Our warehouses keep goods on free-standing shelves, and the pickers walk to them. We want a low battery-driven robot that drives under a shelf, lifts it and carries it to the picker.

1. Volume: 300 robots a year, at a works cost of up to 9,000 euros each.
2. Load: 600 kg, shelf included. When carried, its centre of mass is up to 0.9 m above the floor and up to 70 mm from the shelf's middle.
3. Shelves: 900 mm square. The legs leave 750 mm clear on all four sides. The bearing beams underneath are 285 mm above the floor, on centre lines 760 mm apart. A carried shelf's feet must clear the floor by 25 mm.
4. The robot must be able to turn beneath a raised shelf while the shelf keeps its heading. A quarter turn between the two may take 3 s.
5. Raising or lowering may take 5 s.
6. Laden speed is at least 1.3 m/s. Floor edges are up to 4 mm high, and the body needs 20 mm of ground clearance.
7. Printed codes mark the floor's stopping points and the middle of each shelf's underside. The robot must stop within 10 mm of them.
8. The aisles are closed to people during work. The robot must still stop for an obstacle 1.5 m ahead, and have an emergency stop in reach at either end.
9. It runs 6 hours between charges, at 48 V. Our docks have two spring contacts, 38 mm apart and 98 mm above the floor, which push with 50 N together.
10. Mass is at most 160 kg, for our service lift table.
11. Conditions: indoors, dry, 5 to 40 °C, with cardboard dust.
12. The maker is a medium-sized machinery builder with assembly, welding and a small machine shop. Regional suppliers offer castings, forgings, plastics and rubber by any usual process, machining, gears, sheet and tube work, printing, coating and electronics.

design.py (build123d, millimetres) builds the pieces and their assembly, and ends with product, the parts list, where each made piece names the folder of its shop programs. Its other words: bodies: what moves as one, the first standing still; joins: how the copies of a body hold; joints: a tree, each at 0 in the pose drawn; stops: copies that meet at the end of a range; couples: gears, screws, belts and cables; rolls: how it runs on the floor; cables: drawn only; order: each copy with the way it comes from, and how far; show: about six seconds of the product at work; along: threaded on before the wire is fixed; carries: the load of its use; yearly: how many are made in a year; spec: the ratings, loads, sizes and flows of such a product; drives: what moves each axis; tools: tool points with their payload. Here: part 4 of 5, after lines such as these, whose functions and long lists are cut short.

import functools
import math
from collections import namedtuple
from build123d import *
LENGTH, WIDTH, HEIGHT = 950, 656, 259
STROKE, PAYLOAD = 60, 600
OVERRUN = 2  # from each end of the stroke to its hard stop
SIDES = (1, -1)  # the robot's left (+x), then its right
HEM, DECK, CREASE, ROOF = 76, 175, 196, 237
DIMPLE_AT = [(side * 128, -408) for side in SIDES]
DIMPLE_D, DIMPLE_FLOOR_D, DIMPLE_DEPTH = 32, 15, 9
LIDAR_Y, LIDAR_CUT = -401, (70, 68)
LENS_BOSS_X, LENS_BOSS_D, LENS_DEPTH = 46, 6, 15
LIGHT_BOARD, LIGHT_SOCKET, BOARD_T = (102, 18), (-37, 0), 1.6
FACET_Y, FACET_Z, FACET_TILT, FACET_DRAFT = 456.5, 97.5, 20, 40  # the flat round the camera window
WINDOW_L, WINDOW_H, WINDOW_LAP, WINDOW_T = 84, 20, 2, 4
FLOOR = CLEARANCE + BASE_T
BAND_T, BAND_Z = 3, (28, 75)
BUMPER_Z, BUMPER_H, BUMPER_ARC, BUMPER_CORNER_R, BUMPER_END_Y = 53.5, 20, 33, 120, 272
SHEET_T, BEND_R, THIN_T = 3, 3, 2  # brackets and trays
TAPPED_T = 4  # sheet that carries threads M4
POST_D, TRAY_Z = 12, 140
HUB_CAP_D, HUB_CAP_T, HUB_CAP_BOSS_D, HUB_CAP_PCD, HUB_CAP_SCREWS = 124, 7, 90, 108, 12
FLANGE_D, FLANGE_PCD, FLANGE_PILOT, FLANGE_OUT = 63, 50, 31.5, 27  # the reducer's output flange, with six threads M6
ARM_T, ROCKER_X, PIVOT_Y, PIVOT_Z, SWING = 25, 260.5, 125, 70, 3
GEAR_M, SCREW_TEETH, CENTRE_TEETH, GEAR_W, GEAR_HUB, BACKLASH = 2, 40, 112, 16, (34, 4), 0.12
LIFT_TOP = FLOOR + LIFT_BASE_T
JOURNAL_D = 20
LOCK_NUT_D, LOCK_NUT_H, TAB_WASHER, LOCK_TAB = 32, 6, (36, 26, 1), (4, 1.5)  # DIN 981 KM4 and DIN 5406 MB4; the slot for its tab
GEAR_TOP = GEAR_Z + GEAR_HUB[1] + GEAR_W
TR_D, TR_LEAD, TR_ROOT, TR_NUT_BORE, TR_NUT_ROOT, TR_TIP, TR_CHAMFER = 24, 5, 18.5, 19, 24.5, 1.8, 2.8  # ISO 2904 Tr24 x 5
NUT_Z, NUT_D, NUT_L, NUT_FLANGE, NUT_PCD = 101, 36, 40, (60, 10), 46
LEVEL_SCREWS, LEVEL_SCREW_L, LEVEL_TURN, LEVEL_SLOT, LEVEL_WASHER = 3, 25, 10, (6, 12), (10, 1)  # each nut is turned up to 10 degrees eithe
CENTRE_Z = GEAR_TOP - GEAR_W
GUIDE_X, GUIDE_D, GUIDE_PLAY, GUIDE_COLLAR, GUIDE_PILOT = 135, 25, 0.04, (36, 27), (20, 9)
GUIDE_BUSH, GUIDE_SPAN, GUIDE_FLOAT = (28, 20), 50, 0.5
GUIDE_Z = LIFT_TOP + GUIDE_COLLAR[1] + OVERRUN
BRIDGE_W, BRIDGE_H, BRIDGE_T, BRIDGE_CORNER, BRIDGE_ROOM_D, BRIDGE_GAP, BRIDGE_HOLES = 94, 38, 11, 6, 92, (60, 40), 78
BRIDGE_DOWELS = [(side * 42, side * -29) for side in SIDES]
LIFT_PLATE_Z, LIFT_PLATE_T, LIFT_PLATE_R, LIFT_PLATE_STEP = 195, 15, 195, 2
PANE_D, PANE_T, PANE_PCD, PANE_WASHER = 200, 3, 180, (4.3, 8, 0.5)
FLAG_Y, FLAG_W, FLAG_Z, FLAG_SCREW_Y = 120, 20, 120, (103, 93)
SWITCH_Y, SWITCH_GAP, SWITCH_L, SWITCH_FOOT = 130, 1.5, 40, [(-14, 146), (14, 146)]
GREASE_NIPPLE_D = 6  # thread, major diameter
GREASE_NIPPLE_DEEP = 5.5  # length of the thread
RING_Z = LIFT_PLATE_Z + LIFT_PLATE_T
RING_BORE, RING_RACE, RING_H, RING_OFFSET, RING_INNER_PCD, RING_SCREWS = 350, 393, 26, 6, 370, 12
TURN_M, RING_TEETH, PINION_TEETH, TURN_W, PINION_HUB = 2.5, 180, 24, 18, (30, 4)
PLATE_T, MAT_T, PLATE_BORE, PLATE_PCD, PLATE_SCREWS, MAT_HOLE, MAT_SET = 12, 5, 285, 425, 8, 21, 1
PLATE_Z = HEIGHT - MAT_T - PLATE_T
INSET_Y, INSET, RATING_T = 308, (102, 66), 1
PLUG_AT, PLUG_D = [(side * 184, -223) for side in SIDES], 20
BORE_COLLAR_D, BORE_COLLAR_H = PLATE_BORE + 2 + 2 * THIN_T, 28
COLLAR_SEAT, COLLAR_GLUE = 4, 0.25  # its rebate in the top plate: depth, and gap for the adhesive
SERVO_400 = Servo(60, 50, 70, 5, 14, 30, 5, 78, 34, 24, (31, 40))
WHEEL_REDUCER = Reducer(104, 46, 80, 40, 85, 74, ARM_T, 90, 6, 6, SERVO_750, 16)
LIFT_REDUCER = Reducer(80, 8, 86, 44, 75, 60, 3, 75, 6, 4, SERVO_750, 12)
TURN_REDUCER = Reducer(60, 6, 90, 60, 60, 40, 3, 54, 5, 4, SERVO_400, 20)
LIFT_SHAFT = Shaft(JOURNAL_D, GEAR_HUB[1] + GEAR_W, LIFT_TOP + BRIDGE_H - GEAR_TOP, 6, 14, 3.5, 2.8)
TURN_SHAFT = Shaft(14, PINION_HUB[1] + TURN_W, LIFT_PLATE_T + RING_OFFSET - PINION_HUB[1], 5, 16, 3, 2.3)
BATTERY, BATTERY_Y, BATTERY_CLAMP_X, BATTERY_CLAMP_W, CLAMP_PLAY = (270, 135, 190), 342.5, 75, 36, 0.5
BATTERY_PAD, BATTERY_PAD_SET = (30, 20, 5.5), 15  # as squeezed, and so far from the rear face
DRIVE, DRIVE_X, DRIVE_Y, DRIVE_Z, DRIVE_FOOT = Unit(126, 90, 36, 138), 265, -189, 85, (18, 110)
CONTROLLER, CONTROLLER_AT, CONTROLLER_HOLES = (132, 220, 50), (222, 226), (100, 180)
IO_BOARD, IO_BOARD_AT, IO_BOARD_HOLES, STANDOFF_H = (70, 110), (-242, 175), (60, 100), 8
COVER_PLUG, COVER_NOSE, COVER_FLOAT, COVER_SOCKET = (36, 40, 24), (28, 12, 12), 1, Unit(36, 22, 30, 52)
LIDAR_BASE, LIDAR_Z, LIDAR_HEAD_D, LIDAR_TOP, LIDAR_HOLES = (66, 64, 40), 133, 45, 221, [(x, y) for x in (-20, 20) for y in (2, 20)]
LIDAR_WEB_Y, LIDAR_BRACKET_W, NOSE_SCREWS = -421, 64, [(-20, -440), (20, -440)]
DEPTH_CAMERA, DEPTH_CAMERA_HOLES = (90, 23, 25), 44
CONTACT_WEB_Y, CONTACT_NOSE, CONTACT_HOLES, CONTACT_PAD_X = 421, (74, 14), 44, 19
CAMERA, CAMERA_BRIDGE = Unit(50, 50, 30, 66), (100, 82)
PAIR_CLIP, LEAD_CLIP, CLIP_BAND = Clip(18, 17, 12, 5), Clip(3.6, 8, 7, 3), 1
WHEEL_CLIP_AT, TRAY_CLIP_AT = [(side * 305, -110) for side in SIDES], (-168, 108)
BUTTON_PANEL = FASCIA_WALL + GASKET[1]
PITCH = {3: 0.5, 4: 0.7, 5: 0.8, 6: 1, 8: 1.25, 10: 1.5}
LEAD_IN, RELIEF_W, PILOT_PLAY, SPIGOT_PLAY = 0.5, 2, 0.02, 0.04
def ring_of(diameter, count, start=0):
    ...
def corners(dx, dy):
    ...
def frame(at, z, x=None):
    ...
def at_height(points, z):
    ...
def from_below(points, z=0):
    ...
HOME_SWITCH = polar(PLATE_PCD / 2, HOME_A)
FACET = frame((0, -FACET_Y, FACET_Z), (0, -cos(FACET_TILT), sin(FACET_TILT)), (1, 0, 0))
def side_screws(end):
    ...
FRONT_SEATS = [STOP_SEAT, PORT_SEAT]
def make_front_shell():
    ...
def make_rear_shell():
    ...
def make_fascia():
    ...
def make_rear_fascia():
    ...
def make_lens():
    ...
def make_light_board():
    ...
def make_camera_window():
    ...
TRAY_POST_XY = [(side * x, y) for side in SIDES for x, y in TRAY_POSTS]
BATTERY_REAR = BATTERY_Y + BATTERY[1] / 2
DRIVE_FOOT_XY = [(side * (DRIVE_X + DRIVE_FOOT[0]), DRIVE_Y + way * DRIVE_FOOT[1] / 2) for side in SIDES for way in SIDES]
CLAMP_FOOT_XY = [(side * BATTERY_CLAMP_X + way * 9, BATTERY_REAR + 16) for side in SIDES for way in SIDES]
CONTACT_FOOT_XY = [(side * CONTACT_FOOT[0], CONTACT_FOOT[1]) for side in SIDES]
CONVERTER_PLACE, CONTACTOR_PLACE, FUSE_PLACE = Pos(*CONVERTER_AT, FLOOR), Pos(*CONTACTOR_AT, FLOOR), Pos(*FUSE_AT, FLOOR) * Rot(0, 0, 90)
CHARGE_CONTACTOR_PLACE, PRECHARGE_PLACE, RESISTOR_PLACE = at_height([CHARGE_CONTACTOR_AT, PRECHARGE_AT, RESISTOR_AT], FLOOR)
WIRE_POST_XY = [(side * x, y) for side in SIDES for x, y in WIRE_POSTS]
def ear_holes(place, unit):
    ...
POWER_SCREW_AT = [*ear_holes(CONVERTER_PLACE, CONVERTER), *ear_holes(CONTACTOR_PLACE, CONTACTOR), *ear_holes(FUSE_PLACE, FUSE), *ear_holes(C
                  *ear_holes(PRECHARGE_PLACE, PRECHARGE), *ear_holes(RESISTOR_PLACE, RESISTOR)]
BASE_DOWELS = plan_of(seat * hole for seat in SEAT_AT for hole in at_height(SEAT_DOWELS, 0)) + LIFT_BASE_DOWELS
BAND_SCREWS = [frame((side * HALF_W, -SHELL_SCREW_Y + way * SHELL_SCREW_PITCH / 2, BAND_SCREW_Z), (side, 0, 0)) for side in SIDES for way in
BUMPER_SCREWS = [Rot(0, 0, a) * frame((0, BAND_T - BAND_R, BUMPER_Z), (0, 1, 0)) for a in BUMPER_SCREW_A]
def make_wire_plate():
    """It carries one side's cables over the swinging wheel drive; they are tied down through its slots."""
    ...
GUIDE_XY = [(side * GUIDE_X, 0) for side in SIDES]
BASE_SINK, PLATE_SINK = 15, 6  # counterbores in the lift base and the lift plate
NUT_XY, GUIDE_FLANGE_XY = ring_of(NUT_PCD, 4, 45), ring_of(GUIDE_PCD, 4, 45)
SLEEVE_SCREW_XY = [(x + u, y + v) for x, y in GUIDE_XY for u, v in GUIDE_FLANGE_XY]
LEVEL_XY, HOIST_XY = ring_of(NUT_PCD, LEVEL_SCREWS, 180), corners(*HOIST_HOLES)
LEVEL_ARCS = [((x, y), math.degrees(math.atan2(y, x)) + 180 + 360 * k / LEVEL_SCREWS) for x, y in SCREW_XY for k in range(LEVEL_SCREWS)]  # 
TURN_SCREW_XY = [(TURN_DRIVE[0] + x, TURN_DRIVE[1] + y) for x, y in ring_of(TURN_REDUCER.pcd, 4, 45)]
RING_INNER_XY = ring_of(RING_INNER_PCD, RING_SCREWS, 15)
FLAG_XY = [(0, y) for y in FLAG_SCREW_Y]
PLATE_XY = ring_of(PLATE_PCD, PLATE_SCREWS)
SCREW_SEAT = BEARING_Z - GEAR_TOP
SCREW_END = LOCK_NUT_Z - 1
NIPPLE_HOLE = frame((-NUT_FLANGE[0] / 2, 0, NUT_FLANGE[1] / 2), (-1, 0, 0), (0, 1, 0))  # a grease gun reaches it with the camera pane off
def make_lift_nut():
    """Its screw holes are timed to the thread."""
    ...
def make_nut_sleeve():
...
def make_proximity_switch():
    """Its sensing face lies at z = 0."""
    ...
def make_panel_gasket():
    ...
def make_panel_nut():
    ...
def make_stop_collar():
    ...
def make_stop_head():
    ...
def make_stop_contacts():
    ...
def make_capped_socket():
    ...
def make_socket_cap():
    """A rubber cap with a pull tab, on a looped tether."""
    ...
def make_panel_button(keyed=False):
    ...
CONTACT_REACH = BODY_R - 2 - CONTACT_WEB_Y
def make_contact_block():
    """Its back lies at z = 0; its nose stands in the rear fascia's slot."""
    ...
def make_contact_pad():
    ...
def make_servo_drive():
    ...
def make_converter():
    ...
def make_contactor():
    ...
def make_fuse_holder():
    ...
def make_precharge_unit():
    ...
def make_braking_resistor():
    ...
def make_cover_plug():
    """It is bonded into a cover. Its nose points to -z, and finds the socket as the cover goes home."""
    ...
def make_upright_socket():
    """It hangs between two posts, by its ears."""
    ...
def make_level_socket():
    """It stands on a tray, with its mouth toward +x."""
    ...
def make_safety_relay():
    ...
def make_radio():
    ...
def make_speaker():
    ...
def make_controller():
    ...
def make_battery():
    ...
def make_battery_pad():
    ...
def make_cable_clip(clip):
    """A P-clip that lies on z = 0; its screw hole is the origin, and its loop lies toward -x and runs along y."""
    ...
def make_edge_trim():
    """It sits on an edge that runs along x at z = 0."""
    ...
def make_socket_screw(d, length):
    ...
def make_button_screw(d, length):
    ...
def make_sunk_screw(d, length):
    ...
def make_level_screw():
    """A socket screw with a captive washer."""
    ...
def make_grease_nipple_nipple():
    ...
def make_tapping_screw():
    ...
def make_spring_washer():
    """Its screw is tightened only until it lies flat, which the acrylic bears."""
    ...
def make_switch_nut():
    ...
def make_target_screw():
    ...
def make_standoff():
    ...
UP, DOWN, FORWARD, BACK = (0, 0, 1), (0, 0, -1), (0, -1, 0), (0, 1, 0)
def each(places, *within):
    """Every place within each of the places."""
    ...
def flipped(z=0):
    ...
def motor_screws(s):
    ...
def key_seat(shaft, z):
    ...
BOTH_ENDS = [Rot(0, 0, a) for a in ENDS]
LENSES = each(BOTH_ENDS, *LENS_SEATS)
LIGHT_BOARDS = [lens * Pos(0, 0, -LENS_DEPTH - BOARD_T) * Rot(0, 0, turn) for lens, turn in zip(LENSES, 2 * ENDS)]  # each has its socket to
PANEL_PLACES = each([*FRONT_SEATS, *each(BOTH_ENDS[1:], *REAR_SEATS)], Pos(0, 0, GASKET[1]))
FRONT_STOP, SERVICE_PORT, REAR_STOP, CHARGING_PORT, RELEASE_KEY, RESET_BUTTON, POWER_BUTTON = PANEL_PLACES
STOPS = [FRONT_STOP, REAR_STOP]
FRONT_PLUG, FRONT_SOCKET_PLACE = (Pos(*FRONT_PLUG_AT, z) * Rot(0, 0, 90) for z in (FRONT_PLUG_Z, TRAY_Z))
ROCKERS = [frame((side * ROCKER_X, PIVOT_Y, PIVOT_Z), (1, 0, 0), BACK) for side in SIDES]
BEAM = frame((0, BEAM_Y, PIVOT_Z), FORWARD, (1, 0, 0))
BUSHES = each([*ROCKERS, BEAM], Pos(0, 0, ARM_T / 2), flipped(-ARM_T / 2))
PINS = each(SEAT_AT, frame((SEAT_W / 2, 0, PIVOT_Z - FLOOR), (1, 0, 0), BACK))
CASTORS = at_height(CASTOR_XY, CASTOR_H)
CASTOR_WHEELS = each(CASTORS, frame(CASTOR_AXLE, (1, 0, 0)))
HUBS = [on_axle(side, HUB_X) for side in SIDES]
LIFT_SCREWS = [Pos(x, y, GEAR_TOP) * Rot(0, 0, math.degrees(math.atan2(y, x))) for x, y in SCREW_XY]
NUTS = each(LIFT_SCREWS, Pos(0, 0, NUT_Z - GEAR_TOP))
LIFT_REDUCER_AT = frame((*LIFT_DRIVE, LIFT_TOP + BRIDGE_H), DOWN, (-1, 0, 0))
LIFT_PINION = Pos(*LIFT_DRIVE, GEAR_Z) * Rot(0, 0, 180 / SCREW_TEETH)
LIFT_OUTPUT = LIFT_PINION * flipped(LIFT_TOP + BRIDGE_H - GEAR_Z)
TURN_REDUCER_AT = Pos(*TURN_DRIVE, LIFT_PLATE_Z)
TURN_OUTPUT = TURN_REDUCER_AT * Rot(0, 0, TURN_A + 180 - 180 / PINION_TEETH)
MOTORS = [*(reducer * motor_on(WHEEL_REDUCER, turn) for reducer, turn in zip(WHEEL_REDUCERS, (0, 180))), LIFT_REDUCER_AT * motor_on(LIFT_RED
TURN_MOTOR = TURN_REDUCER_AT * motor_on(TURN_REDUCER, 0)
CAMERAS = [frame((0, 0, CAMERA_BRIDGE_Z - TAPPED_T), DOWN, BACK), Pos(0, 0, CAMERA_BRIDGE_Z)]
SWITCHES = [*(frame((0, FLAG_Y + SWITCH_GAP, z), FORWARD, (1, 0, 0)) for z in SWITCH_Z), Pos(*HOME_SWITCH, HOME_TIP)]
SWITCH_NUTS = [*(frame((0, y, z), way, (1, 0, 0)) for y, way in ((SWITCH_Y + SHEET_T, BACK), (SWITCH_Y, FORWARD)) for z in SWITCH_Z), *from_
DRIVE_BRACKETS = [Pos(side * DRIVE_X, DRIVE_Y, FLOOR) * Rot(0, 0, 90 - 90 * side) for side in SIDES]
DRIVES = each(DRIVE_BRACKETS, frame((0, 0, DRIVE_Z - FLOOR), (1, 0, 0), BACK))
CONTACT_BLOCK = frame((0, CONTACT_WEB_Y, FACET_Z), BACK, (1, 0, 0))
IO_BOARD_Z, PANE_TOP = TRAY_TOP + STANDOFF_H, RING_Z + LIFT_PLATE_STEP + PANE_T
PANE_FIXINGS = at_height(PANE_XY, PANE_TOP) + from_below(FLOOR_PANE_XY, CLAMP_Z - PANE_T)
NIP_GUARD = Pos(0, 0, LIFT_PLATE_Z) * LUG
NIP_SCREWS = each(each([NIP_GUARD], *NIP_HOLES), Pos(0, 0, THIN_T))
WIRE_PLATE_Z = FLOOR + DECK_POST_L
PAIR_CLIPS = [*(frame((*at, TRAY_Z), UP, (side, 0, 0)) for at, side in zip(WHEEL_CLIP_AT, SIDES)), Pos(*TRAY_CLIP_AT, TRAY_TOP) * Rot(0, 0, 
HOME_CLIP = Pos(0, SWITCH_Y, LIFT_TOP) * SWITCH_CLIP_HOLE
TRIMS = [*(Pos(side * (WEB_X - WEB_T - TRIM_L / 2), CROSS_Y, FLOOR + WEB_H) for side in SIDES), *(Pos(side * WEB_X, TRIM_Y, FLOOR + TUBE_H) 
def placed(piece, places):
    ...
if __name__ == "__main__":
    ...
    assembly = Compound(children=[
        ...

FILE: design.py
        LIFT_REDUCER_AT * make_reducer_input(LIFT_REDUCER),  # Lift reducer input-1
        LIFT_OUTPUT * make_reducer_output(LIFT_REDUCER, LIFT_SHAFT),  # Lift reducer output-1
        *placed(make_sunk_screw(6, 20), each([LIFT_REDUCER_AT], *at_height(LIFT_REDUCER_XY, BRIDGE_T))),  # Lift reducer screw
        Pos(0, SWITCH_Y, LIFT_TOP) * make_switch_bracket(),  # Switch bracket-1
        *placed(make_button_screw(4, 10), at_height(SWITCH_FOOT, LIFT_TOP + SHEET_T)),  # Switch bracket screw
        *placed(make_proximity_switch(), SWITCHES),  # Proximity switch
        *placed(make_switch_nut(), SWITCH_NUTS),  # Switch nut
        Pos(0, 0, CLAMP_TOP) * make_camera_bridge(),  # Camera bridge-1
        *placed(make_code_camera(), CAMERAS),  # Code camera
        *placed(make_button_screw(4, 8), [screw for camera in CAMERAS for screw in ear_holes(camera, CAMERA)]),  # Code camera screw
        CAMERAS[0] * make_lens_gasket(),  # Lens gasket-1
        CAMERAS[1] * make_polariser(),  # Polariser-1
        Pos(0, 0, CLAMP_Z - PANE_T) * make_floor_pane(),  # Floor pane-1
        # Lift, its rising side
        *placed(make_lift_nut(), NUTS),  # Lift nut
        *placed(make_nut_sleeve(), each(NUTS, Pos(0, 0, NUT_FLANGE[1]))),  # Nut sleeve
        *placed(make_socket_screw(5, 20), each(NUTS, *from_below(NUT_XY))),  # Nut screw
        *placed(make_grease_nipple_nipple(), each(NUTS, NIPPLE_HOLE)),  # Grease nipple
        *placed(make_guide_sleeve(), at_height(GUIDE_XY, GUIDE_Z)),  # Guide sleeve
        *placed(make_guide_bush(), each(at_height(GUIDE_XY, GUIDE_Z), Pos(0, 0, LEAD_IN), Pos(0, 0, GUIDE_SPAN - GUIDE_BUSH[1] - LEAD_IN))),  # Guide bush
        Pos(0, 0, LIFT_PLATE_Z) * make_lift_plate(),  # Lift plate-1
        *placed(make_socket_screw(5, 20), at_height(SLEEVE_SCREW_XY, RING_Z + LIFT_PLATE_STEP - PLATE_SINK)),  # Sleeve screw
        *placed(make_level_screw(), each(LIFT_SCREWS, *at_height(LEVEL_XY, RING_Z + LIFT_PLATE_STEP - PLATE_SINK - GEAR_TOP))),  # Levelling screw, thread lock
        *placed(make_button_screw(8, 12), at_height(HOIST_XY, RING_Z + LIFT_PLATE_STEP)),  # Hoist blank screw
        Pos(0, FLAG_Y, LIFT_PLATE_Z) * make_lift_flag(),  # Lift flag-1
        *placed(make_button_screw(4, 10), from_below(FLAG_XY, LIFT_PLATE_Z - THIN_T)),  # Flag screw
        Pos(0, 0, PANE_TOP - PANE_T) * make_camera_pane(),  # Camera pane-1
        *placed(make_spring_washer(), PANE_FIXINGS),  # Spring washer
        *placed(make_button_screw(4, 10), each(PANE_FIXINGS, Pos(0, 0, PANE_WASHER[2]))),  # Pane screw
        # Turntable
        Pos(0, 0, RING_Z) * make_slewing_inner_ring(),  # Slewing inner ring-1
        Pos(0, 0, RING_Z) * make_slewing_outer_ring(),  # Slewing outer ring-1
        *placed(make_socket_screw(6, 35), at_height(RING_INNER_XY, RING_Z + RING_H - RING_SINK)),  # Ring screw
        Pos(*HOME_SWITCH, RING_Z + RING_OFFSET) * flipped() * make_target_screw(),  # Home target screw, thread lock-1
        TURN_REDUCER_AT * make_reducer_housing(TURN_REDUCER),  # Turn reducer housing-1
        TURN_REDUCER_AT * make_reducer_input(TURN_REDUCER),  # Turn reducer input-1
        TURN_OUTPUT * make_reducer_output(TURN_REDUCER, TURN_SHAFT),  # Turn reducer output-1
        *placed(make_socket_screw(5, 20), at_height(TURN_SCREW_XY, RING_Z - PLATE_SINK)),  # Turn reducer screw
        TURN_OUTPUT * Pos(0, 0, TURN_SHAFT.shoulder) * make_turn_pinion(),  # Turn pinion-1
        TURN_OUTPUT * key_seat(TURN_SHAFT, TURN_SHAFT.shoulder + TURN_SHAFT.length / 2) * make_key(TURN_SHAFT),  # Pinion key-1
        NIP_GUARD * make_pinion_guard(),  # Pinion guard-1
        *placed(make_button_screw(4, 10), NIP_SCREWS),  # Pinion guard screw
        TURN_MOTOR * make_servo_case(SERVO_400),  # Turn motor case-1
        TURN_MOTOR * make_servo_stator(SERVO_400),  # Turn motor stator-1
        TURN_MOTOR * make_servo_rotor(SERVO_400),  # Turn motor rotor-1
        TURN_MOTOR * make_servo_brake(SERVO_400),  # Turn motor brake-1
        TURN_MOTOR * make_servo_encoder(SERVO_400),  # Turn motor encoder-1
        *placed(make_socket_screw(5, 20), each([TURN_MOTOR], *motor_screws(SERVO_400))),  # Turn motor screw, thread lock
        Pos(0, 0, PLATE_Z) * make_top_plate(),  # Top plate-1
        Pos(0, 0, PLATE_Z + COLLAR_SEAT - BORE_COLLAR_H) * make_bore_collar(),  # Bore collar-1
        Pos(0, 0, HEIGHT - MAT_T) * make_top_mat(),  # Top mat-1
        *placed(make_mat_plug(), at_height(PLUG_AT, HEIGHT - MAT_T)),  # Mat plug
        Pos(0, INSET_Y, HEIGHT - MAT_T) * make_rating_plate(),  # Rating plate-1
        *placed(make_sunk_screw(8, 25), at_height(PLATE_XY, HEIGHT - MAT_T)),  # Top plate screw, thread lock
        # Electrics
        Pos(0, BATTERY_Y, FLOOR + THIN_T) * make_battery(),  # Battery-1
        *placed(make_battery_pad(), [Pos(side * BATTERY_CLAMP_X, BATTERY_REAR - BATTERY_PAD_SET, FLOOR + THIN_T + BATTERY[2]) for side in SIDES]),  # Battery pad
        *placed(make_battery_clamp(), [Pos(side * BATTERY_CLAMP_X, BATTERY_REAR, FLOOR) for side in SIDES]),  # Battery clamp
        *placed(make_button_screw(5, 8), at_height(CLAMP_FOOT_XY, FLOOR + SHEET_T)),  # Battery clamp screw
        CONVERTER_PLACE * make_converter(),  # Converter-1
        *placed(make_contactor(), [CONTACTOR_PLACE, CHARGE_CONTACTOR_PLACE]),  # Contactor
        FUSE_PLACE * make_fuse_holder(),  # Main fuse-1
        PRECHARGE_PLACE * make_precharge_unit(),  # Precharge unit-1
        RESISTOR_PLACE * make_braking_resistor(),  # Braking resistor-1
        *placed(make_button_screw(5, 8), POWER_SCREW_AT),  # Power unit screw
        *placed(make_drive_bracket(), DRIVE_BRACKETS),  # Drive bracket
        *placed(make_button_screw(5, 10), at_height(DRIVE_FOOT_XY, FLOOR + TAPPED_T)),  # Drive bracket screw
        *placed(make_button_screw(5, 8), at_height(NOSE_SCREWS + CONTACT_FOOT_XY, FLOOR + SHEET_T)),  # Bracket screw
        *placed(make_servo_drive(), DRIVES),  # Servo drive
        *placed(make_button_screw(4, 8), [screw for drive in DRIVES for screw in ear_holes(drive, DRIVE)]),  # Drive screw, thread lock
        Pos(0, 0, TRAY_Z) * make_controller_tray(),  # Controller tray-1
        Pos(0, 0, TRAY_Z) * make_safety_tray(),  # Safety tray-1
        *placed(make_button_screw(5, 12), at_height(TRAY_POST_XY, TRAY_TOP)),  # Tray screw
        *placed(make_wire_plate(), [Pos(0, 0, WIRE_PLATE_Z), Pos(0, 0, WIRE_PLATE_Z + THIN_T) * Rot(0, 180, 0)]),  # Wire plate
        *placed(make_button_screw(5, 12), at_height(WIRE_POST_XY, WIRE_PLATE_Z + THIN_T)),  # Wire plate screw
        FRONT_SOCKET_PLACE * make_upright_socket(),  # Front cover socket-1
        *placed(make_button_screw(5, 12), ear_holes(FRONT_SOCKET_PLACE, COVER_SOCKET)),  # Cover socket screw
        REAR_SOCKET_PLACE * make_level_socket(),  # Rear cover socket-1

        Pos(*CONTROLLER_AT, TRAY_TOP) * make_controller(),  # Controller-1
        *placed(make_button_screw(4, 10), from_below(CONTROLLER_XY, TRAY_Z)),  # Controller screw
        RELAY_PLACE * make_safety_relay(),  # Safety relay-1
        RADIO_PLACE * make_radio(),  # Radio-1
        SPEAKER_PLACE * make_speaker(),  # Speaker-1
        *placed(make_button_screw(4, 8), TRAY_UNIT_SCREW_AT),  # Tray unit screw
        *placed(make_standoff(), at_height(IO_BOARD_XY, TRAY_TOP)),  # Standoff
        Pos(*IO_BOARD_AT, IO_BOARD_Z) * make_io_board(),  # Distribution board-1
        *placed(make_button_screw(3, 6), at_height(IO_BOARD_XY, IO_BOARD_Z + BOARD_T)),  # Board screw
        Pos(0, LIDAR_WEB_Y, FLOOR) * make_lidar_bracket(),  # Lidar bracket-1
        Pos(0, LIDAR_Y, LIDAR_Z) * make_lidar(),  # Lidar-1
        Pos(0, LIDAR_Y, LIDAR_Z) * make_lidar_cap(),  # Lidar cap-1
        *placed(make_button_screw(4, 10), from_below([(x, LIDAR_Y + y) for x, y in LIDAR_HOLES], LIDAR_Z - SHEET_T)),  # Lidar screw
        Pos(0, LIDAR_WEB_Y, FACET_Z) * make_depth_camera(),  # Depth camera-1
        *placed(make_button_screw(4, 10), [frame((side * DEPTH_CAMERA_HOLES / 2, LIDAR_WEB_Y + SHEET_T, FACET_Z), BACK) for side in SIDES]),  # Depth camera screw
        Pos(0, CONTACT_WEB_Y, FLOOR) * make_contact_bracket(),  # Contact bracket-1
        CONTACT_BLOCK * make_contact_block(),  # Charging block-1
        *placed(make_contact_pad(), [CONTACT_BLOCK * Pos(side * CONTACT_PAD_X, 0, CONTACT_REACH) for side in SIDES]),  # Charging pad
        *placed(make_button_screw(4, 10), each([CONTACT_BLOCK], *from_below([(side * CONTACT_HOLES / 2, 0) for side in SIDES], -SHEET_T))),  # Charging block screw
        *placed(make_cable_clip(PAIR_CLIP), PAIR_CLIPS),  # Cable clip
        *placed(make_button_screw(5, 12), at_height(WHEEL_CLIP_AT, TRAY_Z + 2 * CLIP_BAND)),  # Cable clip screw
        HOME_CLIP * make_cable_clip(LEAD_CLIP),  # Lead clip-1
        HOME_CLIP * Pos(0, 0, 2 * CLIP_BAND) * make_button_screw(3, 6),  # Lead clip screw-1
        *placed(make_edge_trim(), TRIMS),  # Edge trim
        # Covers
        make_front_shell(),  # Front shell-1
        make_rear_shell(),  # Rear shell-1
        *placed(make_button_screw(5, 8), side_screws(-1) + side_screws(1)),  # Shell screw, nylon patch
        *placed(make_button_screw(5, 12), at_height(DIMPLE_AT, DECK - DIMPLE_DEPTH)),  # Deck screw, nylon patch
        make_fascia(),  # Fascia-1
        BOTH_ENDS[1] * make_rear_fascia(),  # Rear fascia-1
        *placed(make_cover_plug(), [FRONT_PLUG, REAR_PLUG]),  # Cover plug
        *placed(make_lens(), LENSES),  # Lens
        *placed(make_light_board(), LIGHT_BOARDS),  # Light board
        *placed(make_tapping_screw(), each(LIGHT_BOARDS, *from_below([(side * LENS_BOSS_X, 0) for side in SIDES]))),  # Light board screw
        FACET * Pos(0, 0, -WINDOW_T) * make_camera_window(),  # Camera window-1
        *placed(make_stop_collar(), STOPS),  # Stop button body
        *placed(make_stop_head(), STOPS),  # Stop button head
        *placed(make_stop_contacts(), STOPS),  # Stop contact block
        SERVICE_PORT * make_capped_socket(),  # Service socket-1
        SERVICE_PORT * make_socket_cap(),  # Socket cap-1
        CHARGING_PORT * make_capped_socket(),  # Charging socket-1
        CHARGING_PORT * make_socket_cap(),  # Charging socket cap-1
        RELEASE_KEY * make_panel_button(keyed=True),  # Brake release switch-1
        RESET_BUTTON * make_panel_button(),  # Reset button-1
        POWER_BUTTON * make_panel_button(),  # Power button-1
        *placed(make_panel_gasket(), PANEL_PLACES),  # Panel gasket
        *placed(make_panel_nut(), PANEL_PLACES),  # Panel nut
    ])


# ---------------------------------------------------------------- the product

STEEL, FRAME_STEEL, C45, ALUMINIUM, SHEET_ALUMINIUM = "mild steel S235", "structural steel S355", "steel C45", "aluminium 6061-T6", "aluminium 5052-H32"
GREY, BLACK, ZINC, ANODISED, BLACKENED = "#8d9298 paint", "#232325 paint", "zinc steel", "aluminium", "blackened steel"
WHITE_PLASTIC, BLACK_PLASTIC, BLACK_RUBBER = "#f4f4f6 plastic", "#2c2d30 plastic", "black rubber"


def made(folder, material, finish, threads=()):
    return {"folder": folder, "material": material, "finish": finish, **({"threads": list(threads)} if threads else {})}


def bought(name, material, finish, grams, threads=()):
    return {"bought": name, "material": material, "finish": finish, "grams": grams, **({"threads": list(threads)} if threads else {})}


def xyz(point):
    return [round(v, 3) for v in point]


def way_of(place):
    return xyz(Plane(place).z_dir)


def thread(place, d, depth, pitch=None, male=False):
    """A thread, from a place along its -z."""
    return {"male": male, "d": d, "pitch": pitch or PITCH[d], "from": xyz(place.position), "to": xyz((place * Pos(0, 0, -depth)).position)}


def threads(places, d, depth):
    return [thread(place, d, depth) for place in places]


def servo_pieces(prefix, name, grams):
    looks = (("case", ALUMINIUM, BLACK), ("stator", "copper", "copper"), ("rotor", C45, "steel"), ("brake", STEEL, BLACK), ("encoder", "PA6", BLACK_PLASTIC))
    return {f"{prefix} {part}": bought(name, material, finish, g) for (part, material, finish), g in zip(looks, grams)}


def reducer_pieces(prefix, r, name, grams, output_threads):
    taps = [*threads(at_height(reducer_taps(r), 0), r.screw, 14), *threads(each([reducer_input_axis(r)], *at_height(ring_of(r.servo.pcd, 4, 45), r.bell)), r.servo.screw, 16)]
    return {f"{prefix} housing": bought(name, ALUMINIUM, ANODISED, grams[0], taps),
            f"{prefix} input": bought(name, "case-hardening steel 16MnCr5", "steel", grams[1]),
            f"{prefix} output": bought(name, "case-hardening steel 16MnCr5", "steel", grams[2], output_threads)}


def shaft_thread(shaft):
    return [thread(Pos(0, 0, shaft.shoulder + shaft.length - 0.5), 6, 14)]


SCREW_SIZES = {
    "ISO4762 M4x10": ["Hub cap"], "ISO4762 M5x20": ["Nut", "Sleeve", "Turn reducer", "Turn motor"], "ISO4762 M5x40": ["Gear hub"],
    "ISO4762 M6x16": ["Seat", "Lift base"], "ISO4762 M6x20": ["Motor", "Bridge", "Guide post"], "ISO4762 M6x25": ["Hub"], "ISO4762 M6x35": ["Ring"],
    "ISO4762 M8x16": ["Castor"],
    "ISO7380 M3x6": ["Board", "Lead clip"], "ISO7380 M4x8": ["Edge", "Code camera", "Drive", "Tray unit"],
    "ISO7380 M4x10": ["Switch bracket", "Flag", "Pane", "Pinion guard", "Controller", "Lidar", "Depth camera", "Charging block"],
    "ISO7380 M5x8": ["Battery clamp", "Power unit", "Bracket", "Shell"], "ISO7380 M5x10": ["Drive bracket"], "ISO7380 M5x12": ["Tray", "Deck", "Cable clip", "Wire plate", "Cover socket"],
    "ISO7380 M6x35": ["Wheel reducer"], "ISO7380 M8x12": ["Hoist blank"],
    "ISO10642 M4x8": ["Band"], "ISO10642 M5x16": ["Post", "Retainer"], "ISO10642 M6x16": ["End cap"], "ISO10642 M6x20": ["Lift reducer"],
    "ISO10642 M8x25": ["Pad", "Top plate"], "ISO10642 M10x25": ["Stop cap"],
    "ISO4026 M6x10": ["Pin set"], "ISO4017 M6x10": ["Home target"], "TAPPING 2.9x9.5": ["Light board"],
}
SCREW_LOCKS = {  # for those that turn or shake; liquid lock would crack the shells
    **dict.fromkeys(["Hub", "Hub cap", "End cap", "Top plate", "Home target", "Wheel reducer", "Motor", "Turn motor", "Pad", "Castor", "Seat", "Pin set", "Drive", "Guide post", "Stop cap", "Retainer"], ", thread lock"),
    **dict.fromkeys(["Shell", "Deck"], ", nylon patch"),
}
BRIGHT_SCREWS = ("Shell", "Deck", "Band")
CASTOR = "twin-wheel swivel castor 65 mm, polyurethane, 88 high, plate 84 x 84, 250 kg"
SCREW_BEARING = "double-row angular contact ball bearing 3204-2RS (20 x 47 x 20.6), sealed, 20 kN, 12 kN static"
CENTRAL_BEARING = "thin section bearing 150 x 176 x 13, four-point, 23 kN"
SLEWING_RING = "four-point ball slewing ring 350 x 455 x 32, sealed, 180 outer teeth module 2.5, 250 kN axial"
STOP_BUTTON = "emergency stop button 22 mm, 30 mm head, twist release"
LIDAR = "2D lidar 24 V 4 W, 270 degrees, Ethernet, with field outputs and four field-select inputs"
CHARGING_SOCKET = "panel socket 22 mm, two shrouded poles, 60 V 10 A, IP65, with tethered cap"
COVER_CONTACTS = "keyed, 2 poles 15 A, 16 signal poles and Ethernet"
CHARGING_BLOCK = "charging contact block, two poles, 48 V 30 A"
PANEL_THREAD = [thread(Pos(0, 0, -1), 22, 11, 1.5, True)]

PIECES = {
    "Base plate": made("base_plate", FRAME_STEEL, GREY),
    "Frame web": made("frame_web", FRAME_STEEL, GREY),
    "Front cross tube": made("front_cross_tube", FRAME_STEEL, GREY),
    "Rear cross web": made("rear_cross_web", FRAME_STEEL, GREY),
    "Seat rib": made("seat_rib", FRAME_STEEL, GREY),
    "Band": made("band", STEEL, GREY),
    "Arch plate": made("arch_plate", STEEL, GREY),
    "Dust guard": made("dust_guard", STEEL, GREY),
    "Battery tray": made("battery_tray", STEEL, GREY),
    "Wheel surround": made("wheel_surround", "ABS", BLACK_PLASTIC),
    "Shell bracket": made("shell_bracket", STEEL, ZINC),
    "Tray post": made("tray_post", ALUMINIUM, ANODISED),
    "Deck post": made("deck_post", ALUMINIUM, ANODISED),
    "Pivot seat": made("pivot_seat", ALUMINIUM, ANODISED),
    "Pivot pin": made("pivot_pin", C45, "steel"),
    "Rocker": made("rocker", ALUMINIUM, ANODISED),
    "Castor beam": made("castor_beam", ALUMINIUM, ANODISED),
    "Rocker pad": made("rocker_pad", ALUMINIUM, ANODISED),
    "Beam pad": made("beam_pad", ALUMINIUM, ANODISED),
    "Wheel hub": made("wheel_hub", ALUMINIUM, BLACK),
    "Tyre": made("tyre", "TPU", "#d9761c rubber"),  # polyurethane of 93 Shore A
    "Hub cap": made("hub_cap", ALUMINIUM, BLACK),
    "Hub strip": made("hub_strip", SHEET_ALUMINIUM, ANODISED),
    "Lift base": made("lift_base", ALUMINIUM, ANODISED),
    "Lift screw": made("lift_screw", C45, "steel", [thread(Pos(0, 0, SCREW_SEAT), JOURNAL_D, SCREW_SEAT - SCREW_END, 1, True)]),
    "Screw gear": made("screw_gear", C45, "steel"),
    "Gear hub": made("gear_hub", ALUMINIUM, ANODISED),
    "Central gear": made("central_gear", C45, "steel"),
    "Clamp ring": made("clamp_ring", STEEL, BLACKENED),
    "Guide post": made("guide_post", C45, "steel"),
    "End cap": made("end_cap", "free-cutting steel 11SMnPb30", BLACKENED),
    "Motor bridge": made("motor_bridge", ALUMINIUM, ANODISED),
    "Switch bracket": made("switch_bracket", STEEL, ZINC),
    "Camera bridge": made("camera_bridge", STEEL, BLACK),
    "Lift nut": made("lift_nut", "phosphor bronze", "bronze"),
    "Nut sleeve": made("nut_sleeve", ALUMINIUM, ANODISED),
    "Guide sleeve": made("guide_sleeve", ALUMINIUM, ANODISED),
    "Lift plate": made("lift_plate", ALUMINIUM, BLACK, [thread(Pos(*HOME_SWITCH, LIFT_PLATE_T), 8, LIFT_PLATE_T, 1)]),
    "Camera pane": made("camera_pane", "acrylic", "clear"),
    "Lift flag": made("lift_flag", STEEL, ZINC),
    "Turn pinion": made("turn_pinion", C45, "steel"),
    "Top plate": made("top_plate", ALUMINIUM, BLACK),
    "Bore collar": made("bore_collar", SHEET_ALUMINIUM, BLACK),
    "Top mat": made("top_mat", "rubber", "#3b3a38 rubber"),
    "Mat plug": made("mat_plug", "rubber", "#474644 rubber"),
    "Rating plate": made("rating_plate", SHEET_ALUMINIUM, ANODISED),
    "Battery clamp": made("battery_clamp", STEEL, ZINC),
    "Drive bracket": made("drive_bracket", STEEL, ZINC),
    "Controller tray": made("controller_tray", SHEET_ALUMINIUM, ANODISED),
    "Safety tray": made("safety_tray", STEEL, ZINC),
    "Distribution board": made("io_board", "FR4", "green plastic"),
    "Lidar bracket": made("lidar_bracket", STEEL, BLACK),
    "Contact bracket": made("contact_bracket", STEEL, ZINC),
    "Front shell": made("front_shell", "ABS", WHITE_PLASTIC),
    "Rear shell": made("rear_shell", "ABS", WHITE_PLASTIC),
    "Fascia": made("fascia", "ABS", BLACK_PLASTIC),
    "Lens": made("lens", "PC", "#e9ebe8 plastic"),
    "Light board": made("light_board", "FR4", "white plastic"),
    "Camera window": made("camera_window", "PC", "#4b4c4e plastic"),
    "Pinion guard": made("pinion_guard", STEEL, BLACK),
    "Rear fascia": made("rear_fascia", "ABS", BLACK_PLASTIC),
    "Bearing retainer": made("bearing_retainer", STEEL, BLACKENED),
    "Bearing spacer": made("bearing_spacer", C45, BLACKENED),
    "Stop cap": made("stop_cap", C45, BLACKENED),
    "Floor pane": made("floor_pane", "acrylic", "clear"),
    "Wire plate": made("wire_plate", STEEL, ZINC),
    "Nose rib": made("nose_rib", FRAME_STEEL, GREY),
    **servo_pieces("Motor", "servo motor 48 V 750 W, 2.39 N m, 3000 rpm, 80 flange, with holding brake 24 V 3.2 N m and multi-turn absolute encoder", (650, 1100, 750, 700, 100)),
    **servo_pieces("Turn motor", "servo motor 48 V 400 W, 1.27 N m, 3000 rpm, 60 flange, with holding brake 24 V 1.5 N m and multi-turn absolute encoder", (330, 560, 370, 380, 60)),
    **reducer_pieces("Wheel reducer", WHEEL_REDUCER, "right-angle hypoid reducer 16:1, output flange 63 with six M6 on 50, 6 kN radial", (2300, 200, 1060), threads(at_height(ring_of(FLANGE_PCD, 6), FLANGE_OUT), 6, 14)),
    **reducer_pieces("Lift reducer", LIFT_REDUCER, "right-angle hypoid reducer 12:1, size 80, keyed shaft 20", (2000, 180, 520), shaft_thread(LIFT_SHAFT)),
    **reducer_pieces("Turn reducer", TURN_REDUCER, "right-angle hypoid reducer 20:1, size 60, keyed shaft 14", (1100, 105, 285), shaft_thread(TURN_SHAFT)),
    "Castor plate": bought(CASTOR, STEEL, ZINC, 450),
    "Castor fork": bought(CASTOR, STEEL, ZINC, 350),
    "Castor wheel": bought(CASTOR, "TPU", "#d9761c plastic", 400),
    "Slewing inner ring": bought(SLEWING_RING, "alloy steel 42CrMo4", BLACKENED, 5000),
    "Slewing outer ring": bought(SLEWING_RING, "alloy steel 42CrMo4", BLACKENED, 6500, [*threads(at_height(PLATE_XY, RING_TOP), 8, 18), *threads(from_below([HOME_SWITCH], RING_OFFSET), 6, 12)]),
    "Screw bearing outer ring": bought(SCREW_BEARING, "bearing steel 100Cr6", "steel", 78),
    "Screw bearing inner ring": bought(SCREW_BEARING, "bearing steel 100Cr6", "steel", 82),
    "Central bearing outer ring": bought(CENTRAL_BEARING, "bearing steel 100Cr6", "steel", 211),
    "Central bearing inner ring": bought(CENTRAL_BEARING, "bearing steel 100Cr6", "steel", 253),
    "Pivot bush": bought("flanged composite bush 20 x 23 x 11.5, flange 30", "sintered bronze", "bronze", 12),
    "Guide bush": bought("wrapped composite bush 25 x 28 x 20", "sintered bronze", "bronze", 18.7),
    "Gear key": bought("parallel key DIN6885 A 6 x 6 x 14", C45, "steel", 3.6),
    "Pinion key": bought("parallel key DIN6885 A 5 x 5 x 16", C45, "steel", 2.9),
    "Circlip": bought("shaft circlip DIN 471 20 x 1.2, groove 19 x 1.3", "spring steel", BLACKENED, 1.3),
    "Tab washer": bought("tab washer DIN 5406 MB4, 20 x 36 x 1", "steel DC01", "steel", 3.5),
    "Dowel": {"bought": "ISO2338 6x16"},
    "Grease nipple": bought("grease nipple M6, DIN 71412 A, straight", ZINC, ZINC, 3.1, [thread(Pos(), GREASE_NIPPLE_D, GREASE_NIPPLE_DEEP, male=True)]),
    "Levelling screw, thread lock": bought("socket cap screw M5 x 25, 8.8, with captive washer, ISO 10644", "bolt steel 23MnB4", ZINC, 5.6, [thread(Pos(), 5, LEVEL_SCREW_L - LEVEL_WASHER[1], male=True)]),
    "Bearing nut": bought("slotted bearing nut DIN 981 KM4, M20 x 1", C45, BLACKENED, 19, [thread(Pos(0, 0, LOCK_NUT_H), JOURNAL_D, LOCK_NUT_H, 1)]),
    "Standoff": bought("hexagon standoff M3 x 8, male end 4 long, 5.5 across flats", "brass C360", "brass", 1.7, [thread(Pos(0, 0, STANDOFF_H), 3, 6), thread(Pos(), 3, TAPPED_T, male=True)]),
    "Spring washer": bought("curved spring washer DIN 137 A, 4.3 x 8 x 0.5", "spring steel", BLACKENED, 0.14),
    "Switch nut": {"bought": "ISO4035 M8x1"},
    "Panel gasket": bought("flat gasket 22 x 25 x 1, squeezed to 0.8, for a panel button", "rubber NBR", BLACK_RUBBER, 0.15),
    "Panel nut": bought("panel nut M22 x 1.5", "PA6", BLACK_PLASTIC, 1.5, [thread(Pos(0, 0, -BUTTON_PANEL), 22, 5, 1.5)]),
    "Safety edge": bought("safety edge 20 x 19, EPDM on a formed rail, 8k2 end resistor", "rubber EPDM", "#262628 rubber", 550, threads(each([Pos(0, 0, -BUMPER_Z)], *each(BUMPER_SCREWS, Pos(0, 0, -BAND_T))), 4, 7)),
    "Proximity switch": bought("inductive proximity switch M8 x 1, 24 V PNP, 2 mm", "stainless steel 304", "steel", 15, [thread(Pos(0, 0, -1), 8, SWITCH_L - 6, 1, True)]),
    "Code camera": bought("code reading camera 24 V 5 W, with ring light, Ethernet", ALUMINIUM, BLACK, 160),
    "Lens gasket": bought("self-adhesive black EPDM foam ring 13 x 22 x 3, squeezed to 2", "foam", BLACK_RUBBER, 0.1),
    "Polariser": bought("push-on polarising cap for the code camera, crossed filters for ring light and lens", "PC", "clear", 4),
    "Lidar": bought(LIDAR, ALUMINIUM, "#111113 plastic", 280, threads(from_below(LIDAR_HOLES), 4, 8)),
    "Lidar cap": bought(LIDAR, "PC", "#1d7fd0 plastic", 1),
    "Depth camera": bought("stereo depth camera 5 V 3 W, USB", ALUMINIUM, BLACK, 75, threads([frame((side * DEPTH_CAMERA_HOLES / 2, 0, 0), BACK) for side in SIDES], 4, 8)),
    "Battery": bought("LiFePO4 battery pack 48 V 25 Ah, 100 A peak, with protection board, thermistor and CAN", "steel DC01", "#24457a paint", 13000),
    "Battery pad": bought("self-adhesive EPDM foam strip 30 x 8, cut to 20, squeezed to 5.5", "foam", BLACK_RUBBER, 0.7),
    "Cable clip": bought("nylon P-clip 18, for a screw M4 or M5", "PA6", BLACK_PLASTIC, 1.3),
    "Lead clip": bought("nylon P-clip 3.6, for a screw M3", "PA6", BLACK_PLASTIC, 0.3),
    "Edge trim": bought("adhesive-lined PVC edge trim for 6 mm plate, cut to 110", "PVC", BLACK_PLASTIC, 8),
    "Main fuse": bought("bolt-down fuse 58 V 60 A in its holder, with a 10 A branch", "PA6", BLACK_PLASTIC, 70),
    "Contactor": bought("DC contactor 48 V 100 A, with mirror contact, coil 24 V 2 W", "PA6", BLACK_PLASTIC, 190),
    "Precharge unit": bought("precharge unit 48 V, relay with a 22 ohm pulse resistor, coil 24 V", ALUMINIUM, ANODISED, 60),
    "Braking resistor": bought("braking resistor 2.2 ohm, aluminium-housed, 2 kJ pulses, with thermal switch", ALUMINIUM, ANODISED, 420),
    "Converter": bought("DC-DC converter 48 V to 24 V 150 W", ALUMINIUM, ANODISED, 380),
    "Servo drive": bought("two-axis servo drive 48 V, 2 x 20 A, 60 A peak, CANopen, with dual STO, brake chopper, limit inputs, encoder outputs, and separate 24 V feeds for logic and brakes", ALUMINIUM, BLACK, 620),
    "Controller": bought("mobile robot controller 24 V 18 W, with inertial sensor, CAN and Ethernet", ALUMINIUM, BLACK, 1400, threads(from_below(corners(*CONTROLLER_HOLES)), 4, 8)),
    "Safety relay": bought("configurable two-channel safety relay 24 V 5 W, PL e, with two-axis speed monitor, delayed outputs, monitored and automatic reset, and feedback loop", "PA6", "#e5b811 plastic", 300),
    "Radio": bought("WLAN client 24 V 4 W", ALUMINIUM, BLACK, 160),
    "Speaker": bought("signal speaker 24 V 3 W", "ABS", BLACK_PLASTIC, 40),
    "Charging block": bought(CHARGING_BLOCK, "PA6", BLACK_PLASTIC, 90, threads(from_below([(side * CONTACT_HOLES / 2, 0) for side in SIDES]), 4, 8)),
    "Charging pad": bought(CHARGING_BLOCK, "copper", "copper", 8),
    "Stop button body": bought(STOP_BUTTON, "PA6", "#d9a21b plastic", 12, PANEL_THREAD),
    "Stop button head": bought(STOP_BUTTON, "PA6", "#d8252c plastic", 10),
    "Stop contact block": bought("clip-on contact block for a stop button, 2 NC, 24 V 3 A", "PA6", BLACK_PLASTIC, 25),
    "Service socket": bought("panel socket 22 mm, Ethernet, IP65, with tethered cap", "zinc", "chrome", 40, PANEL_THREAD),
    "Socket cap": bought("panel socket 22 mm, Ethernet, IP65, with tethered cap", "rubber", "#1b1b1c rubber", 4),
    "Power button": bought("latching push button 22 mm, 48 V 2 A", "stainless steel 304", "steel", 35, PANEL_THREAD),
    "Reset button": bought("momentary push button 22 mm, 24 V 2 A", "stainless steel 304", "steel", 35, PANEL_THREAD),
    "Brake release switch": bought("key switch 22 mm, 1 NO + 2 NC, 24 V 3 A", "stainless steel 304", "steel", 45, PANEL_THREAD),
    "Charging socket": bought(CHARGING_SOCKET, "zinc", "chrome", 40, PANEL_THREAD),
    "Charging socket cap": bought(CHARGING_SOCKET, "rubber", "#1b1b1c rubber", 4),
    "Cover plug": bought(f"blind-mate connector plug, {COVER_CONTACTS}", "PBT-GF30", BLACK_PLASTIC, 30),
    "Front cover socket": bought(f"blind-mate connector socket, upright, floating insert, {COVER_CONTACTS}", "PBT-GF30", BLACK_PLASTIC, 25),
    "Rear cover socket": bought(f"blind-mate connector socket, right-angle, floating insert, {COVER_CONTACTS}", "PBT-GF30", BLACK_PLASTIC, 30),
    **{f"{use} screw{SCREW_LOCKS.get(use, '')}": {"bought": size, **({"finish": ZINC} if use in BRIGHT_SCREWS else {})} for size, uses in SCREW_SIZES.items() for use in uses},
}


def copies(name, count=1, group=0):
    """The names of so many copies, in the given one of several like groups."""
    return [f"{name}-{group * count + k + 1}" for k in range(count)]


def kit(group, *items):
    """The copies of one of several like groups; an item is a name, or a name and how many each group has."""
    return [copy for item in items for copy in copies(*((item, 1) if isinstance(item, str) else item), group)]


def stators(prefix):
    return [f"{prefix} {part}" for part in ("case", "stator", "brake", "encoder")]


HANDS = ("left", "right")
CASTOR_NAMES = [f"{end} {hand}" for end in ("rear", "front") for hand in HANDS]
CASTOR_KIT = (("Pad screw, thread lock", 2), "Castor plate", ("Castor screw, thread lock", 4))
BODIES = {
    "chassis": ["Base plate-1"],
    **{f"{hand} rocker": kit(k, "Rocker", ("Pivot bush", 2), "Rocker pad", *CASTOR_KIT, "Wheel reducer housing", ("Wheel reducer screw, thread lock", 6), *stators("Motor"), ("Motor screw, thread lock", 4)) for k, hand in enumerate(HANDS)},
    **{f"{hand} wheel": kit(k, "Wheel reducer output", "Wheel hub", "Tyre", ("Hub screw, thread lock", 6), "Hub cap", ("Hub cap screw, thread lock", HUB_CAP_SCREWS), "Hub strip") for k, hand in enumerate(HANDS)},
    **{f"{hand} rotor": kit(k, "Motor rotor", "Wheel reducer input") for k, hand in enumerate(HANDS)},
    "beam": ["Castor beam-1", *copies("Beam pad", 2), *copies("Pivot bush", 2, 2), *kit(2, *CASTOR_KIT), *kit(3, *CASTOR_KIT)],
    **{f"{name} swivel": kit(k, "Castor fork") for k, name in enumerate(CASTOR_NAMES)},
    **{f"{name} castor": kit(k, "Castor wheel") for k, name in enumerate(CASTOR_NAMES)},
    **{f"screw {k + 1}": kit(k, "Lift screw", "Screw gear", "Gear key", "Bearing spacer", "Screw bearing inner ring", "Tab washer", "Bearing nut") for k in range(4)},
    "central gear": kit(0, "Central gear", "Central bearing outer ring"),
    "lift pinion": ["Lift reducer output-1", *kit(4, "Screw gear", "Gear key"), *kit(0, "End cap", "End cap screw, thread lock")],
    "lift rotor": ["Motor rotor-3", "Lift reducer input-1"],
    "lift": [*kit(0, "Lift plate", ("Lift nut", 4), ("Nut sleeve", 4), ("Nut screw", 16), ("Guide sleeve", 2), ("Guide bush", 4), ("Sleeve screw", len(SLEEVE_SCREW_XY)), "Lift flag", ("Flag screw", 2), "Camera pane", ("Spring washer", 4), ("Pane screw", 4),
                  ("Grease nipple", 4), ("Levelling screw, thread lock", len(LEVEL_ARCS)), ("Hoist blank screw", 4),
                  "Slewing inner ring", ("Ring screw", RING_SCREWS), "Pinion guard", ("Pinion guard screw", 2), "Turn reducer housing", ("Turn reducer screw", 4), *stators("Turn motor"), ("Turn motor screw, thread lock", 4)), "Proximity switch-3", "Switch nut-5"],
    "turntable": kit(0, "Slewing outer ring", "Home target screw, thread lock", "Top plate", "Bore collar", "Top mat", ("Mat plug", 2), "Rating plate", ("Top plate screw, thread lock", PLATE_SCREWS)),
    "turn pinion": [*kit(0, "Turn reducer output", "Turn pinion", "Pinion key"), *kit(1, "End cap", "End cap screw, thread lock")],
    "turn rotor": kit(0, "Turn motor rotor", "Turn reducer input"),
}


def hinge(name, on, at, axis, **more):
    """A hinge has the name of the body that it moves."""
    return {"name": name, "type": "hinge", "on": on, "moves": name, "at": xyz(at), "axis": xyz(axis), **more}


ARMS = ["left rocker", "right rocker", "beam"]
ARM_COPIES = ["Rocker-1", "Rocker-2", "Castor beam-1"]
JOINTS = [
    *(hinge(arm, "chassis", place.position, way_of(place), range=[-SWING, SWING], holds_by="load") for arm, place in zip(ARMS, [*ROCKERS, BEAM])),
    *(hinge(f"{hand} wheel", f"{hand} rocker", hub.position, (1, 0, 0)) for hand, hub in zip(HANDS, HUBS)),
    *(hinge(f"{hand} rotor", f"{hand} rocker", motor.position, way_of(motor)) for hand, motor in zip(HANDS, MOTORS)),
    *(hinge(f"{name} swivel", arm, castor.position, UP) for name, arm, castor in zip(CASTOR_NAMES, [*ARMS, "beam"], CASTORS)),
    *(hinge(f"{name} castor", f"{name} swivel", wheel.position, (1, 0, 0)) for name, wheel in zip(CASTOR_NAMES, CASTOR_WHEELS)),
    {"name": "lift", "type": "slide", "on": "chassis", "moves": "lift", "at": [GUIDE_X, 0, GUIDE_Z + GUIDE_SPAN / 2], "axis": UP, "range": [-OVERRUN, STROKE + OVERRUN]},  # from stop to stop; it works from 0 to STROKE
    *(hinge(f"screw {k + 1}", "chassis", screw.position, UP) for k, screw in enumerate(LIFT_SCREWS)),
    hinge("central gear", "chassis", (0, 0, CENTRE_Z), UP),
    hinge("lift pinion", "chassis", LIFT_PINION.position, UP),
    hinge("lift rotor", "chassis", MOTORS[2].position, way_of(MOTORS[2])),
    hinge("turntable", "lift", (0, 0, RING_Z + RING_BALL_Z), UP),
    hinge("turn pinion", "lift", TURN_OUTPUT.position, UP),
    hinge("turn rotor", "lift", TURN_MOTOR.position, way_of(TURN_MOTOR)),
]


def couple(follows, drive, ratio, follower, driver, **more):
    return {"follows": follows, "drive": drive, "ratio": ratio, "between": [follower, driver], **more}


COUPLES = [
    *(couple(f"{hand} rotor", f"{hand} wheel", side * WHEEL_REDUCER.ratio, *kit(k, "Wheel reducer input", "Wheel reducer output"), unit=True) for k, (hand, side) in enumerate(zip(HANDS, SIDES))),
    couple("screw 1", "lift", -360 / TR_LEAD, "Lift screw-1", "Lift nut-1"),
    couple("central gear", "screw 1", -SCREW_TEETH / CENTRE_TEETH, "Central gear-1", "Screw gear-1"),
    *(couple(f"screw {k}", "central gear", -CENTRE_TEETH / SCREW_TEETH, f"Screw gear-{k}", "Central gear-1") for k in (2, 3, 4)),
    couple("lift pinion", "screw 1", -1, "Screw gear-5", "Screw gear-1"),
    couple("lift rotor", "lift pinion", LIFT_REDUCER.ratio, "Lift reducer input-1", "Lift reducer output-1", unit=True),
    couple("turn pinion", "turntable", -RING_TEETH / PINION_TEETH, "Turn pinion-1", "Slewing outer ring-1"),
    couple("turn rotor", "turn pinion", TURN_REDUCER.ratio, "Turn reducer input-1", "Turn reducer output-1", unit=True),
]

DOWELS = copies("Dowel", len(BASE_DOWELS) + len(BRIDGE_DOWELS))
FASCIAS = ["Fascia-1", "Rear fascia-1"]
# The webs take fillet welds of 4 on both sides; along the wheel gaps only inside, and beside the lift base's lug only outside.
JOINS = [
    *(["Base plate-1", copy, "weld"] for copy in kit(0, ("Frame web", 2), "Front cross tube", "Rear cross web", ("Nose rib", 2), ("Seat rib", 2), ("Band", 2), ("Arch plate", 2), "Battery tray")),
    *([*kit(k, "Frame web", "Seat rib"), "weld"] for k in range(2)),
    *([web, cross, "weld"] for web in copies("Frame web", 2) for cross in kit(0, "Front cross tube", "Rear cross web")),
    *(["Front cross tube-1", rib, "weld"] for rib in copies("Nose rib", 2)),
    *([arch, band, "weld"] for arch in copies("Arch plate", 2) for band in copies("Band", 2)),
    *([*kit(k, "Arch plate", "Dust guard"), "weld"] for k in range(2)),
    *([*kit(k, "Arch plate", "Wheel surround"), "glue"] for k in range(2)),
    *([arm, bush, "press"] for k, arm in enumerate(ARM_COPIES) for bush in copies("Pivot bush", 2, k)),
    *([*kit(k, "Pivot pin", "Circlip"), "snap"] for k in range(3)),
    *([*kit(k, "Tyre", "Wheel hub"), "overmould"] for k in range(2)),
    *([*kit(k, "Hub strip", "Hub cap"), "glue"] for k in range(2)),
    *([plate, dowel, "press"] for plate, dowel in zip([*len(BASE_DOWELS) * ["Base plate-1"], *2 * ["Lift base-1"]], DOWELS)),
    ["Code camera-1", "Lens gasket-1", "glue"], ["Code camera-2", "Polariser-1", "press"],
    ["Central gear-1", "Central bearing outer ring-1", "press"],
    *([f"Guide sleeve-{k + 1}", bush, "press"] for k in range(2) for bush in copies("Guide bush", 2, k)),
    *([*kit(k, "Battery clamp", "Battery pad"), "glue"] for k in range(2)),
    *([web, trim, "glue"] for web, trim in zip([*2 * ["Rear cross web-1"], *copies("Frame web", 2)], copies("Edge trim", len(TRIMS)))),
    ["Service socket-1", "Socket cap-1", "press"], ["Charging socket-1", "Charging socket cap-1", "press"],  # rubber plugs on tethers, which a hand pulls out
    *(["Charging block-1", pad, "press"] for pad in copies("Charging pad", 2)),  # the block is sold with its pads fitted
    *(["Top plate-1", copy, "glue"] for copy in kit(0, "Bore collar", "Top mat", ("Mat plug", 2), "Rating plate")),
    *([shell, copy, "glue"] for k, shell in enumerate(("Front shell-1", "Rear shell-1")) for copy in (FASCIAS[k], *kit(k, "Cover plug"))), ["Fascia-1", "Camera window-1", "glue"],
    *([FASCIAS[k], lens, "glue"] for k in range(2) for lens in copies("Lens", 2, k)),
    *([*kit(k, "Stop button body", "Stop contact block"), "snap"] for k in range(2)),
]


def put(names, way=UP, travel=260):
    return {"put": names, "from": xyz(way), "travel": travel}

def along(names, places, travel=60):
    """One step for each copy, along its own axis."""
    return [put([name], way_of(place), travel) for name, place in zip(names, places)]


def against(place):
    return way_of(place * flipped())


def group(name, *steps):
    return {"group": name, "steps": list(steps)}


def motor_steps(prefix, k, place):
    return [put(kit(k, *stators(prefix), f"{prefix} rotor"), against(place), 60), put(copies(f"{prefix} screw, thread lock", 4, k), against(place), 180)]


def reducer_parts(prefix, k=0):
    return kit(k, f"{prefix} housing", f"{prefix} input", f"{prefix} output")


def castor_steps(k, pad):
    return [put([pad], DOWN, 80), put(copies("Pad screw, thread lock", 2, k), DOWN, 100), put(kit(k, "Castor plate", "Castor fork", "Castor wheel"), DOWN, 100), put(copies("Castor screw, thread lock", 4, k), DOWN, 100)]


def pivot_steps(k):
    return [*along(copies("Pivot bush", 2, k), BUSHES[2 * k:], 20), put(kit(k, "Pivot seat"), DOWN, 80), put(kit(k, "Pivot pin"), way_of(PINS[k]), 80), put(kit(k, "Circlip"), against(PINS[k]), 20), put(kit(k, "Pin set screw, thread lock"), UP, 60)]


def rocker_steps(k, side):
    out, inward = (side, 0, 0), (-side, 0, 0)
    return [group(f"{HANDS[k]} rocker", {"put": kit(k, "Rocker")}, *pivot_steps(k), *castor_steps(k, f"Rocker pad-{k + 1}"),
                  put(reducer_parts("Wheel reducer", k), inward, 60), put(copies("Wheel reducer screw, thread lock", 6, k), out, 60), *motor_steps("Motor", k, MOTORS[k])),
            put([f"@{HANDS[k]} rocker"]), put(copies("Seat screw, thread lock", 4, k))]


def wheel_steps(k, side):
    out = (side, 0, 0)
    return [group(f"{HANDS[k]} wheel", {"put": kit(k, "Wheel hub")}, {"put": kit(k, "Tyre"), "in_place": "poured"}), put([f"@{HANDS[k]} wheel"], out, 80), put(copies("Hub screw, thread lock", 6, k), out, 80),
            put(kit(k, "Hub cap"), out, 30), put(copies("Hub cap screw, thread lock", HUB_CAP_SCREWS, k), out, 30), put(kit(k, "Hub strip"), out, 20)]


def screw_steps(k):
    radial = Plane(LIFT_SCREWS[k]).x_dir
    return [group(f"nut {k + 1}", {"put": kit(k, "Lift nut")}, put(kit(k, "Nut sleeve"), UP, 40), put(copies("Nut screw", 4, k), DOWN, 30), put(kit(k, "Grease nipple"), -radial, 20)),
            group(f"screw {k + 1}", {"put": kit(k, "Lift screw")}, put(kit(k, "Gear key"), radial, 20), put(kit(k, "Screw gear"), DOWN, 70),
                  {**put([f"@nut {k + 1}"], UP, 115), "lead": TR_LEAD, "at": xyz(LIFT_SCREWS[k].position)}),
            put(kit(k, "Bearing spacer"), UP, 30), put([f"@screw {k + 1}"]), put(kit(k, "Tab washer"), DOWN, 30), put(kit(k, "Bearing nut"), DOWN, 30)]


def guide_steps(k):
    low, high = copies("Guide bush", 2, k)
    return [put(kit(k, "Guide post")), put(copies("Guide post screw, thread lock", 4, k)),
            group(f"guide {k + 1}", {"put": kit(k, "Guide sleeve")}, put([high], UP, 90), put([low], DOWN, 30)), put([f"@guide {k + 1}"]), put(kit(k, "Stop cap")), put(kit(k, "Stop cap screw, thread lock"))]


PANEL_UNITS = [kit(0, "Stop button body", "Stop button head"), kit(0, "Service socket", "Socket cap"), kit(1, "Stop button body", "Stop button head"),
               kit(0, "Charging socket", "Charging socket cap"), ["Brake release switch-1"], ["Reset button-1"], ["Power button-1"]]


def fascia_steps(k):
    """The fascia is fitted out on the bench."""
    steps = [{"put": [FASCIAS[k]]}]
    for n in (2 * k, 2 * k + 1):
        steps += [put(kit(n, "Lens"), against(LENSES[n]), 30), put(kit(n, "Light board"), against(LENSES[n]), 30), put(copies("Light board screw", 2, n), against(LENSES[n]), 30)]
    for n in range(len(FRONT_SEATS), len(PANEL_PLACES)) if k else range(len(FRONT_SEATS)):
        place = PANEL_PLACES[n]
        steps += [put(kit(n, "Panel gasket"), way_of(place), 20), put(PANEL_UNITS[n], way_of(place), 50), put(kit(n, "Panel nut"), against(place), 50)]
    steps.append(put(kit(k, "Stop contact block"), against(STOPS[k]), 40))
    return steps if k else [*steps, put(["Camera window-1"], against(FACET), 30)]


# The frame is reamed and coated once it is welded, with the pads under the seats and the lift masked. The screw gears mesh with their keyways pointing outward.
# A wheel's or the lift's motor is changed with the top plate and the front cover off: it draws straight back out of its reducer, and the lift's then slides forward over the cross tube.
# Before the covers go on, the gears are greased, the cables are laid and tied, and the switches are set. Each cover is wired to its plug on the bench.
ORDER = [
    {"put": ["Base plate-1"]}, put(copies("Frame web", 2)), put(kit(0, "Front cross tube", "Rear cross web", ("Seat rib", 2), "Battery tray")), put(copies("Nose rib", 2)),
    put(copies("Band", 2)), put(copies("Arch plate", 2)), put(copies("Dust guard", 2)),
    *along(copies("Wheel surround", 2), HUBS), put(copies("Shell bracket", 4)), *along(copies("Band screw", 8), each(BOTH_ENDS, *BAND_SCREWS)),
    put(DOWELS[:len(BASE_DOWELS)]), put(copies("Edge trim", len(TRIMS))), put(["Safety edge-1"], FORWARD), put(["Safety edge-2"], BACK), *along(copies("Edge screw", 8), each(BOTH_ENDS, *BUMPER_SCREWS), 30),
    *(step for k, side in enumerate(SIDES) for step in rocker_steps(k, side)),
    group("beam", {"put": ["Castor beam-1"]}, *pivot_steps(2), *castor_steps(2, "Beam pad-1"), *castor_steps(3, "Beam pad-2")), put(["@beam"]), put(copies("Seat screw, thread lock", 4, 2)),
    put(kit(0, "Converter", ("Contactor", 2), "Main fuse", "Precharge unit", "Braking resistor")), put(copies("Power unit screw", len(POWER_SCREW_AT))),
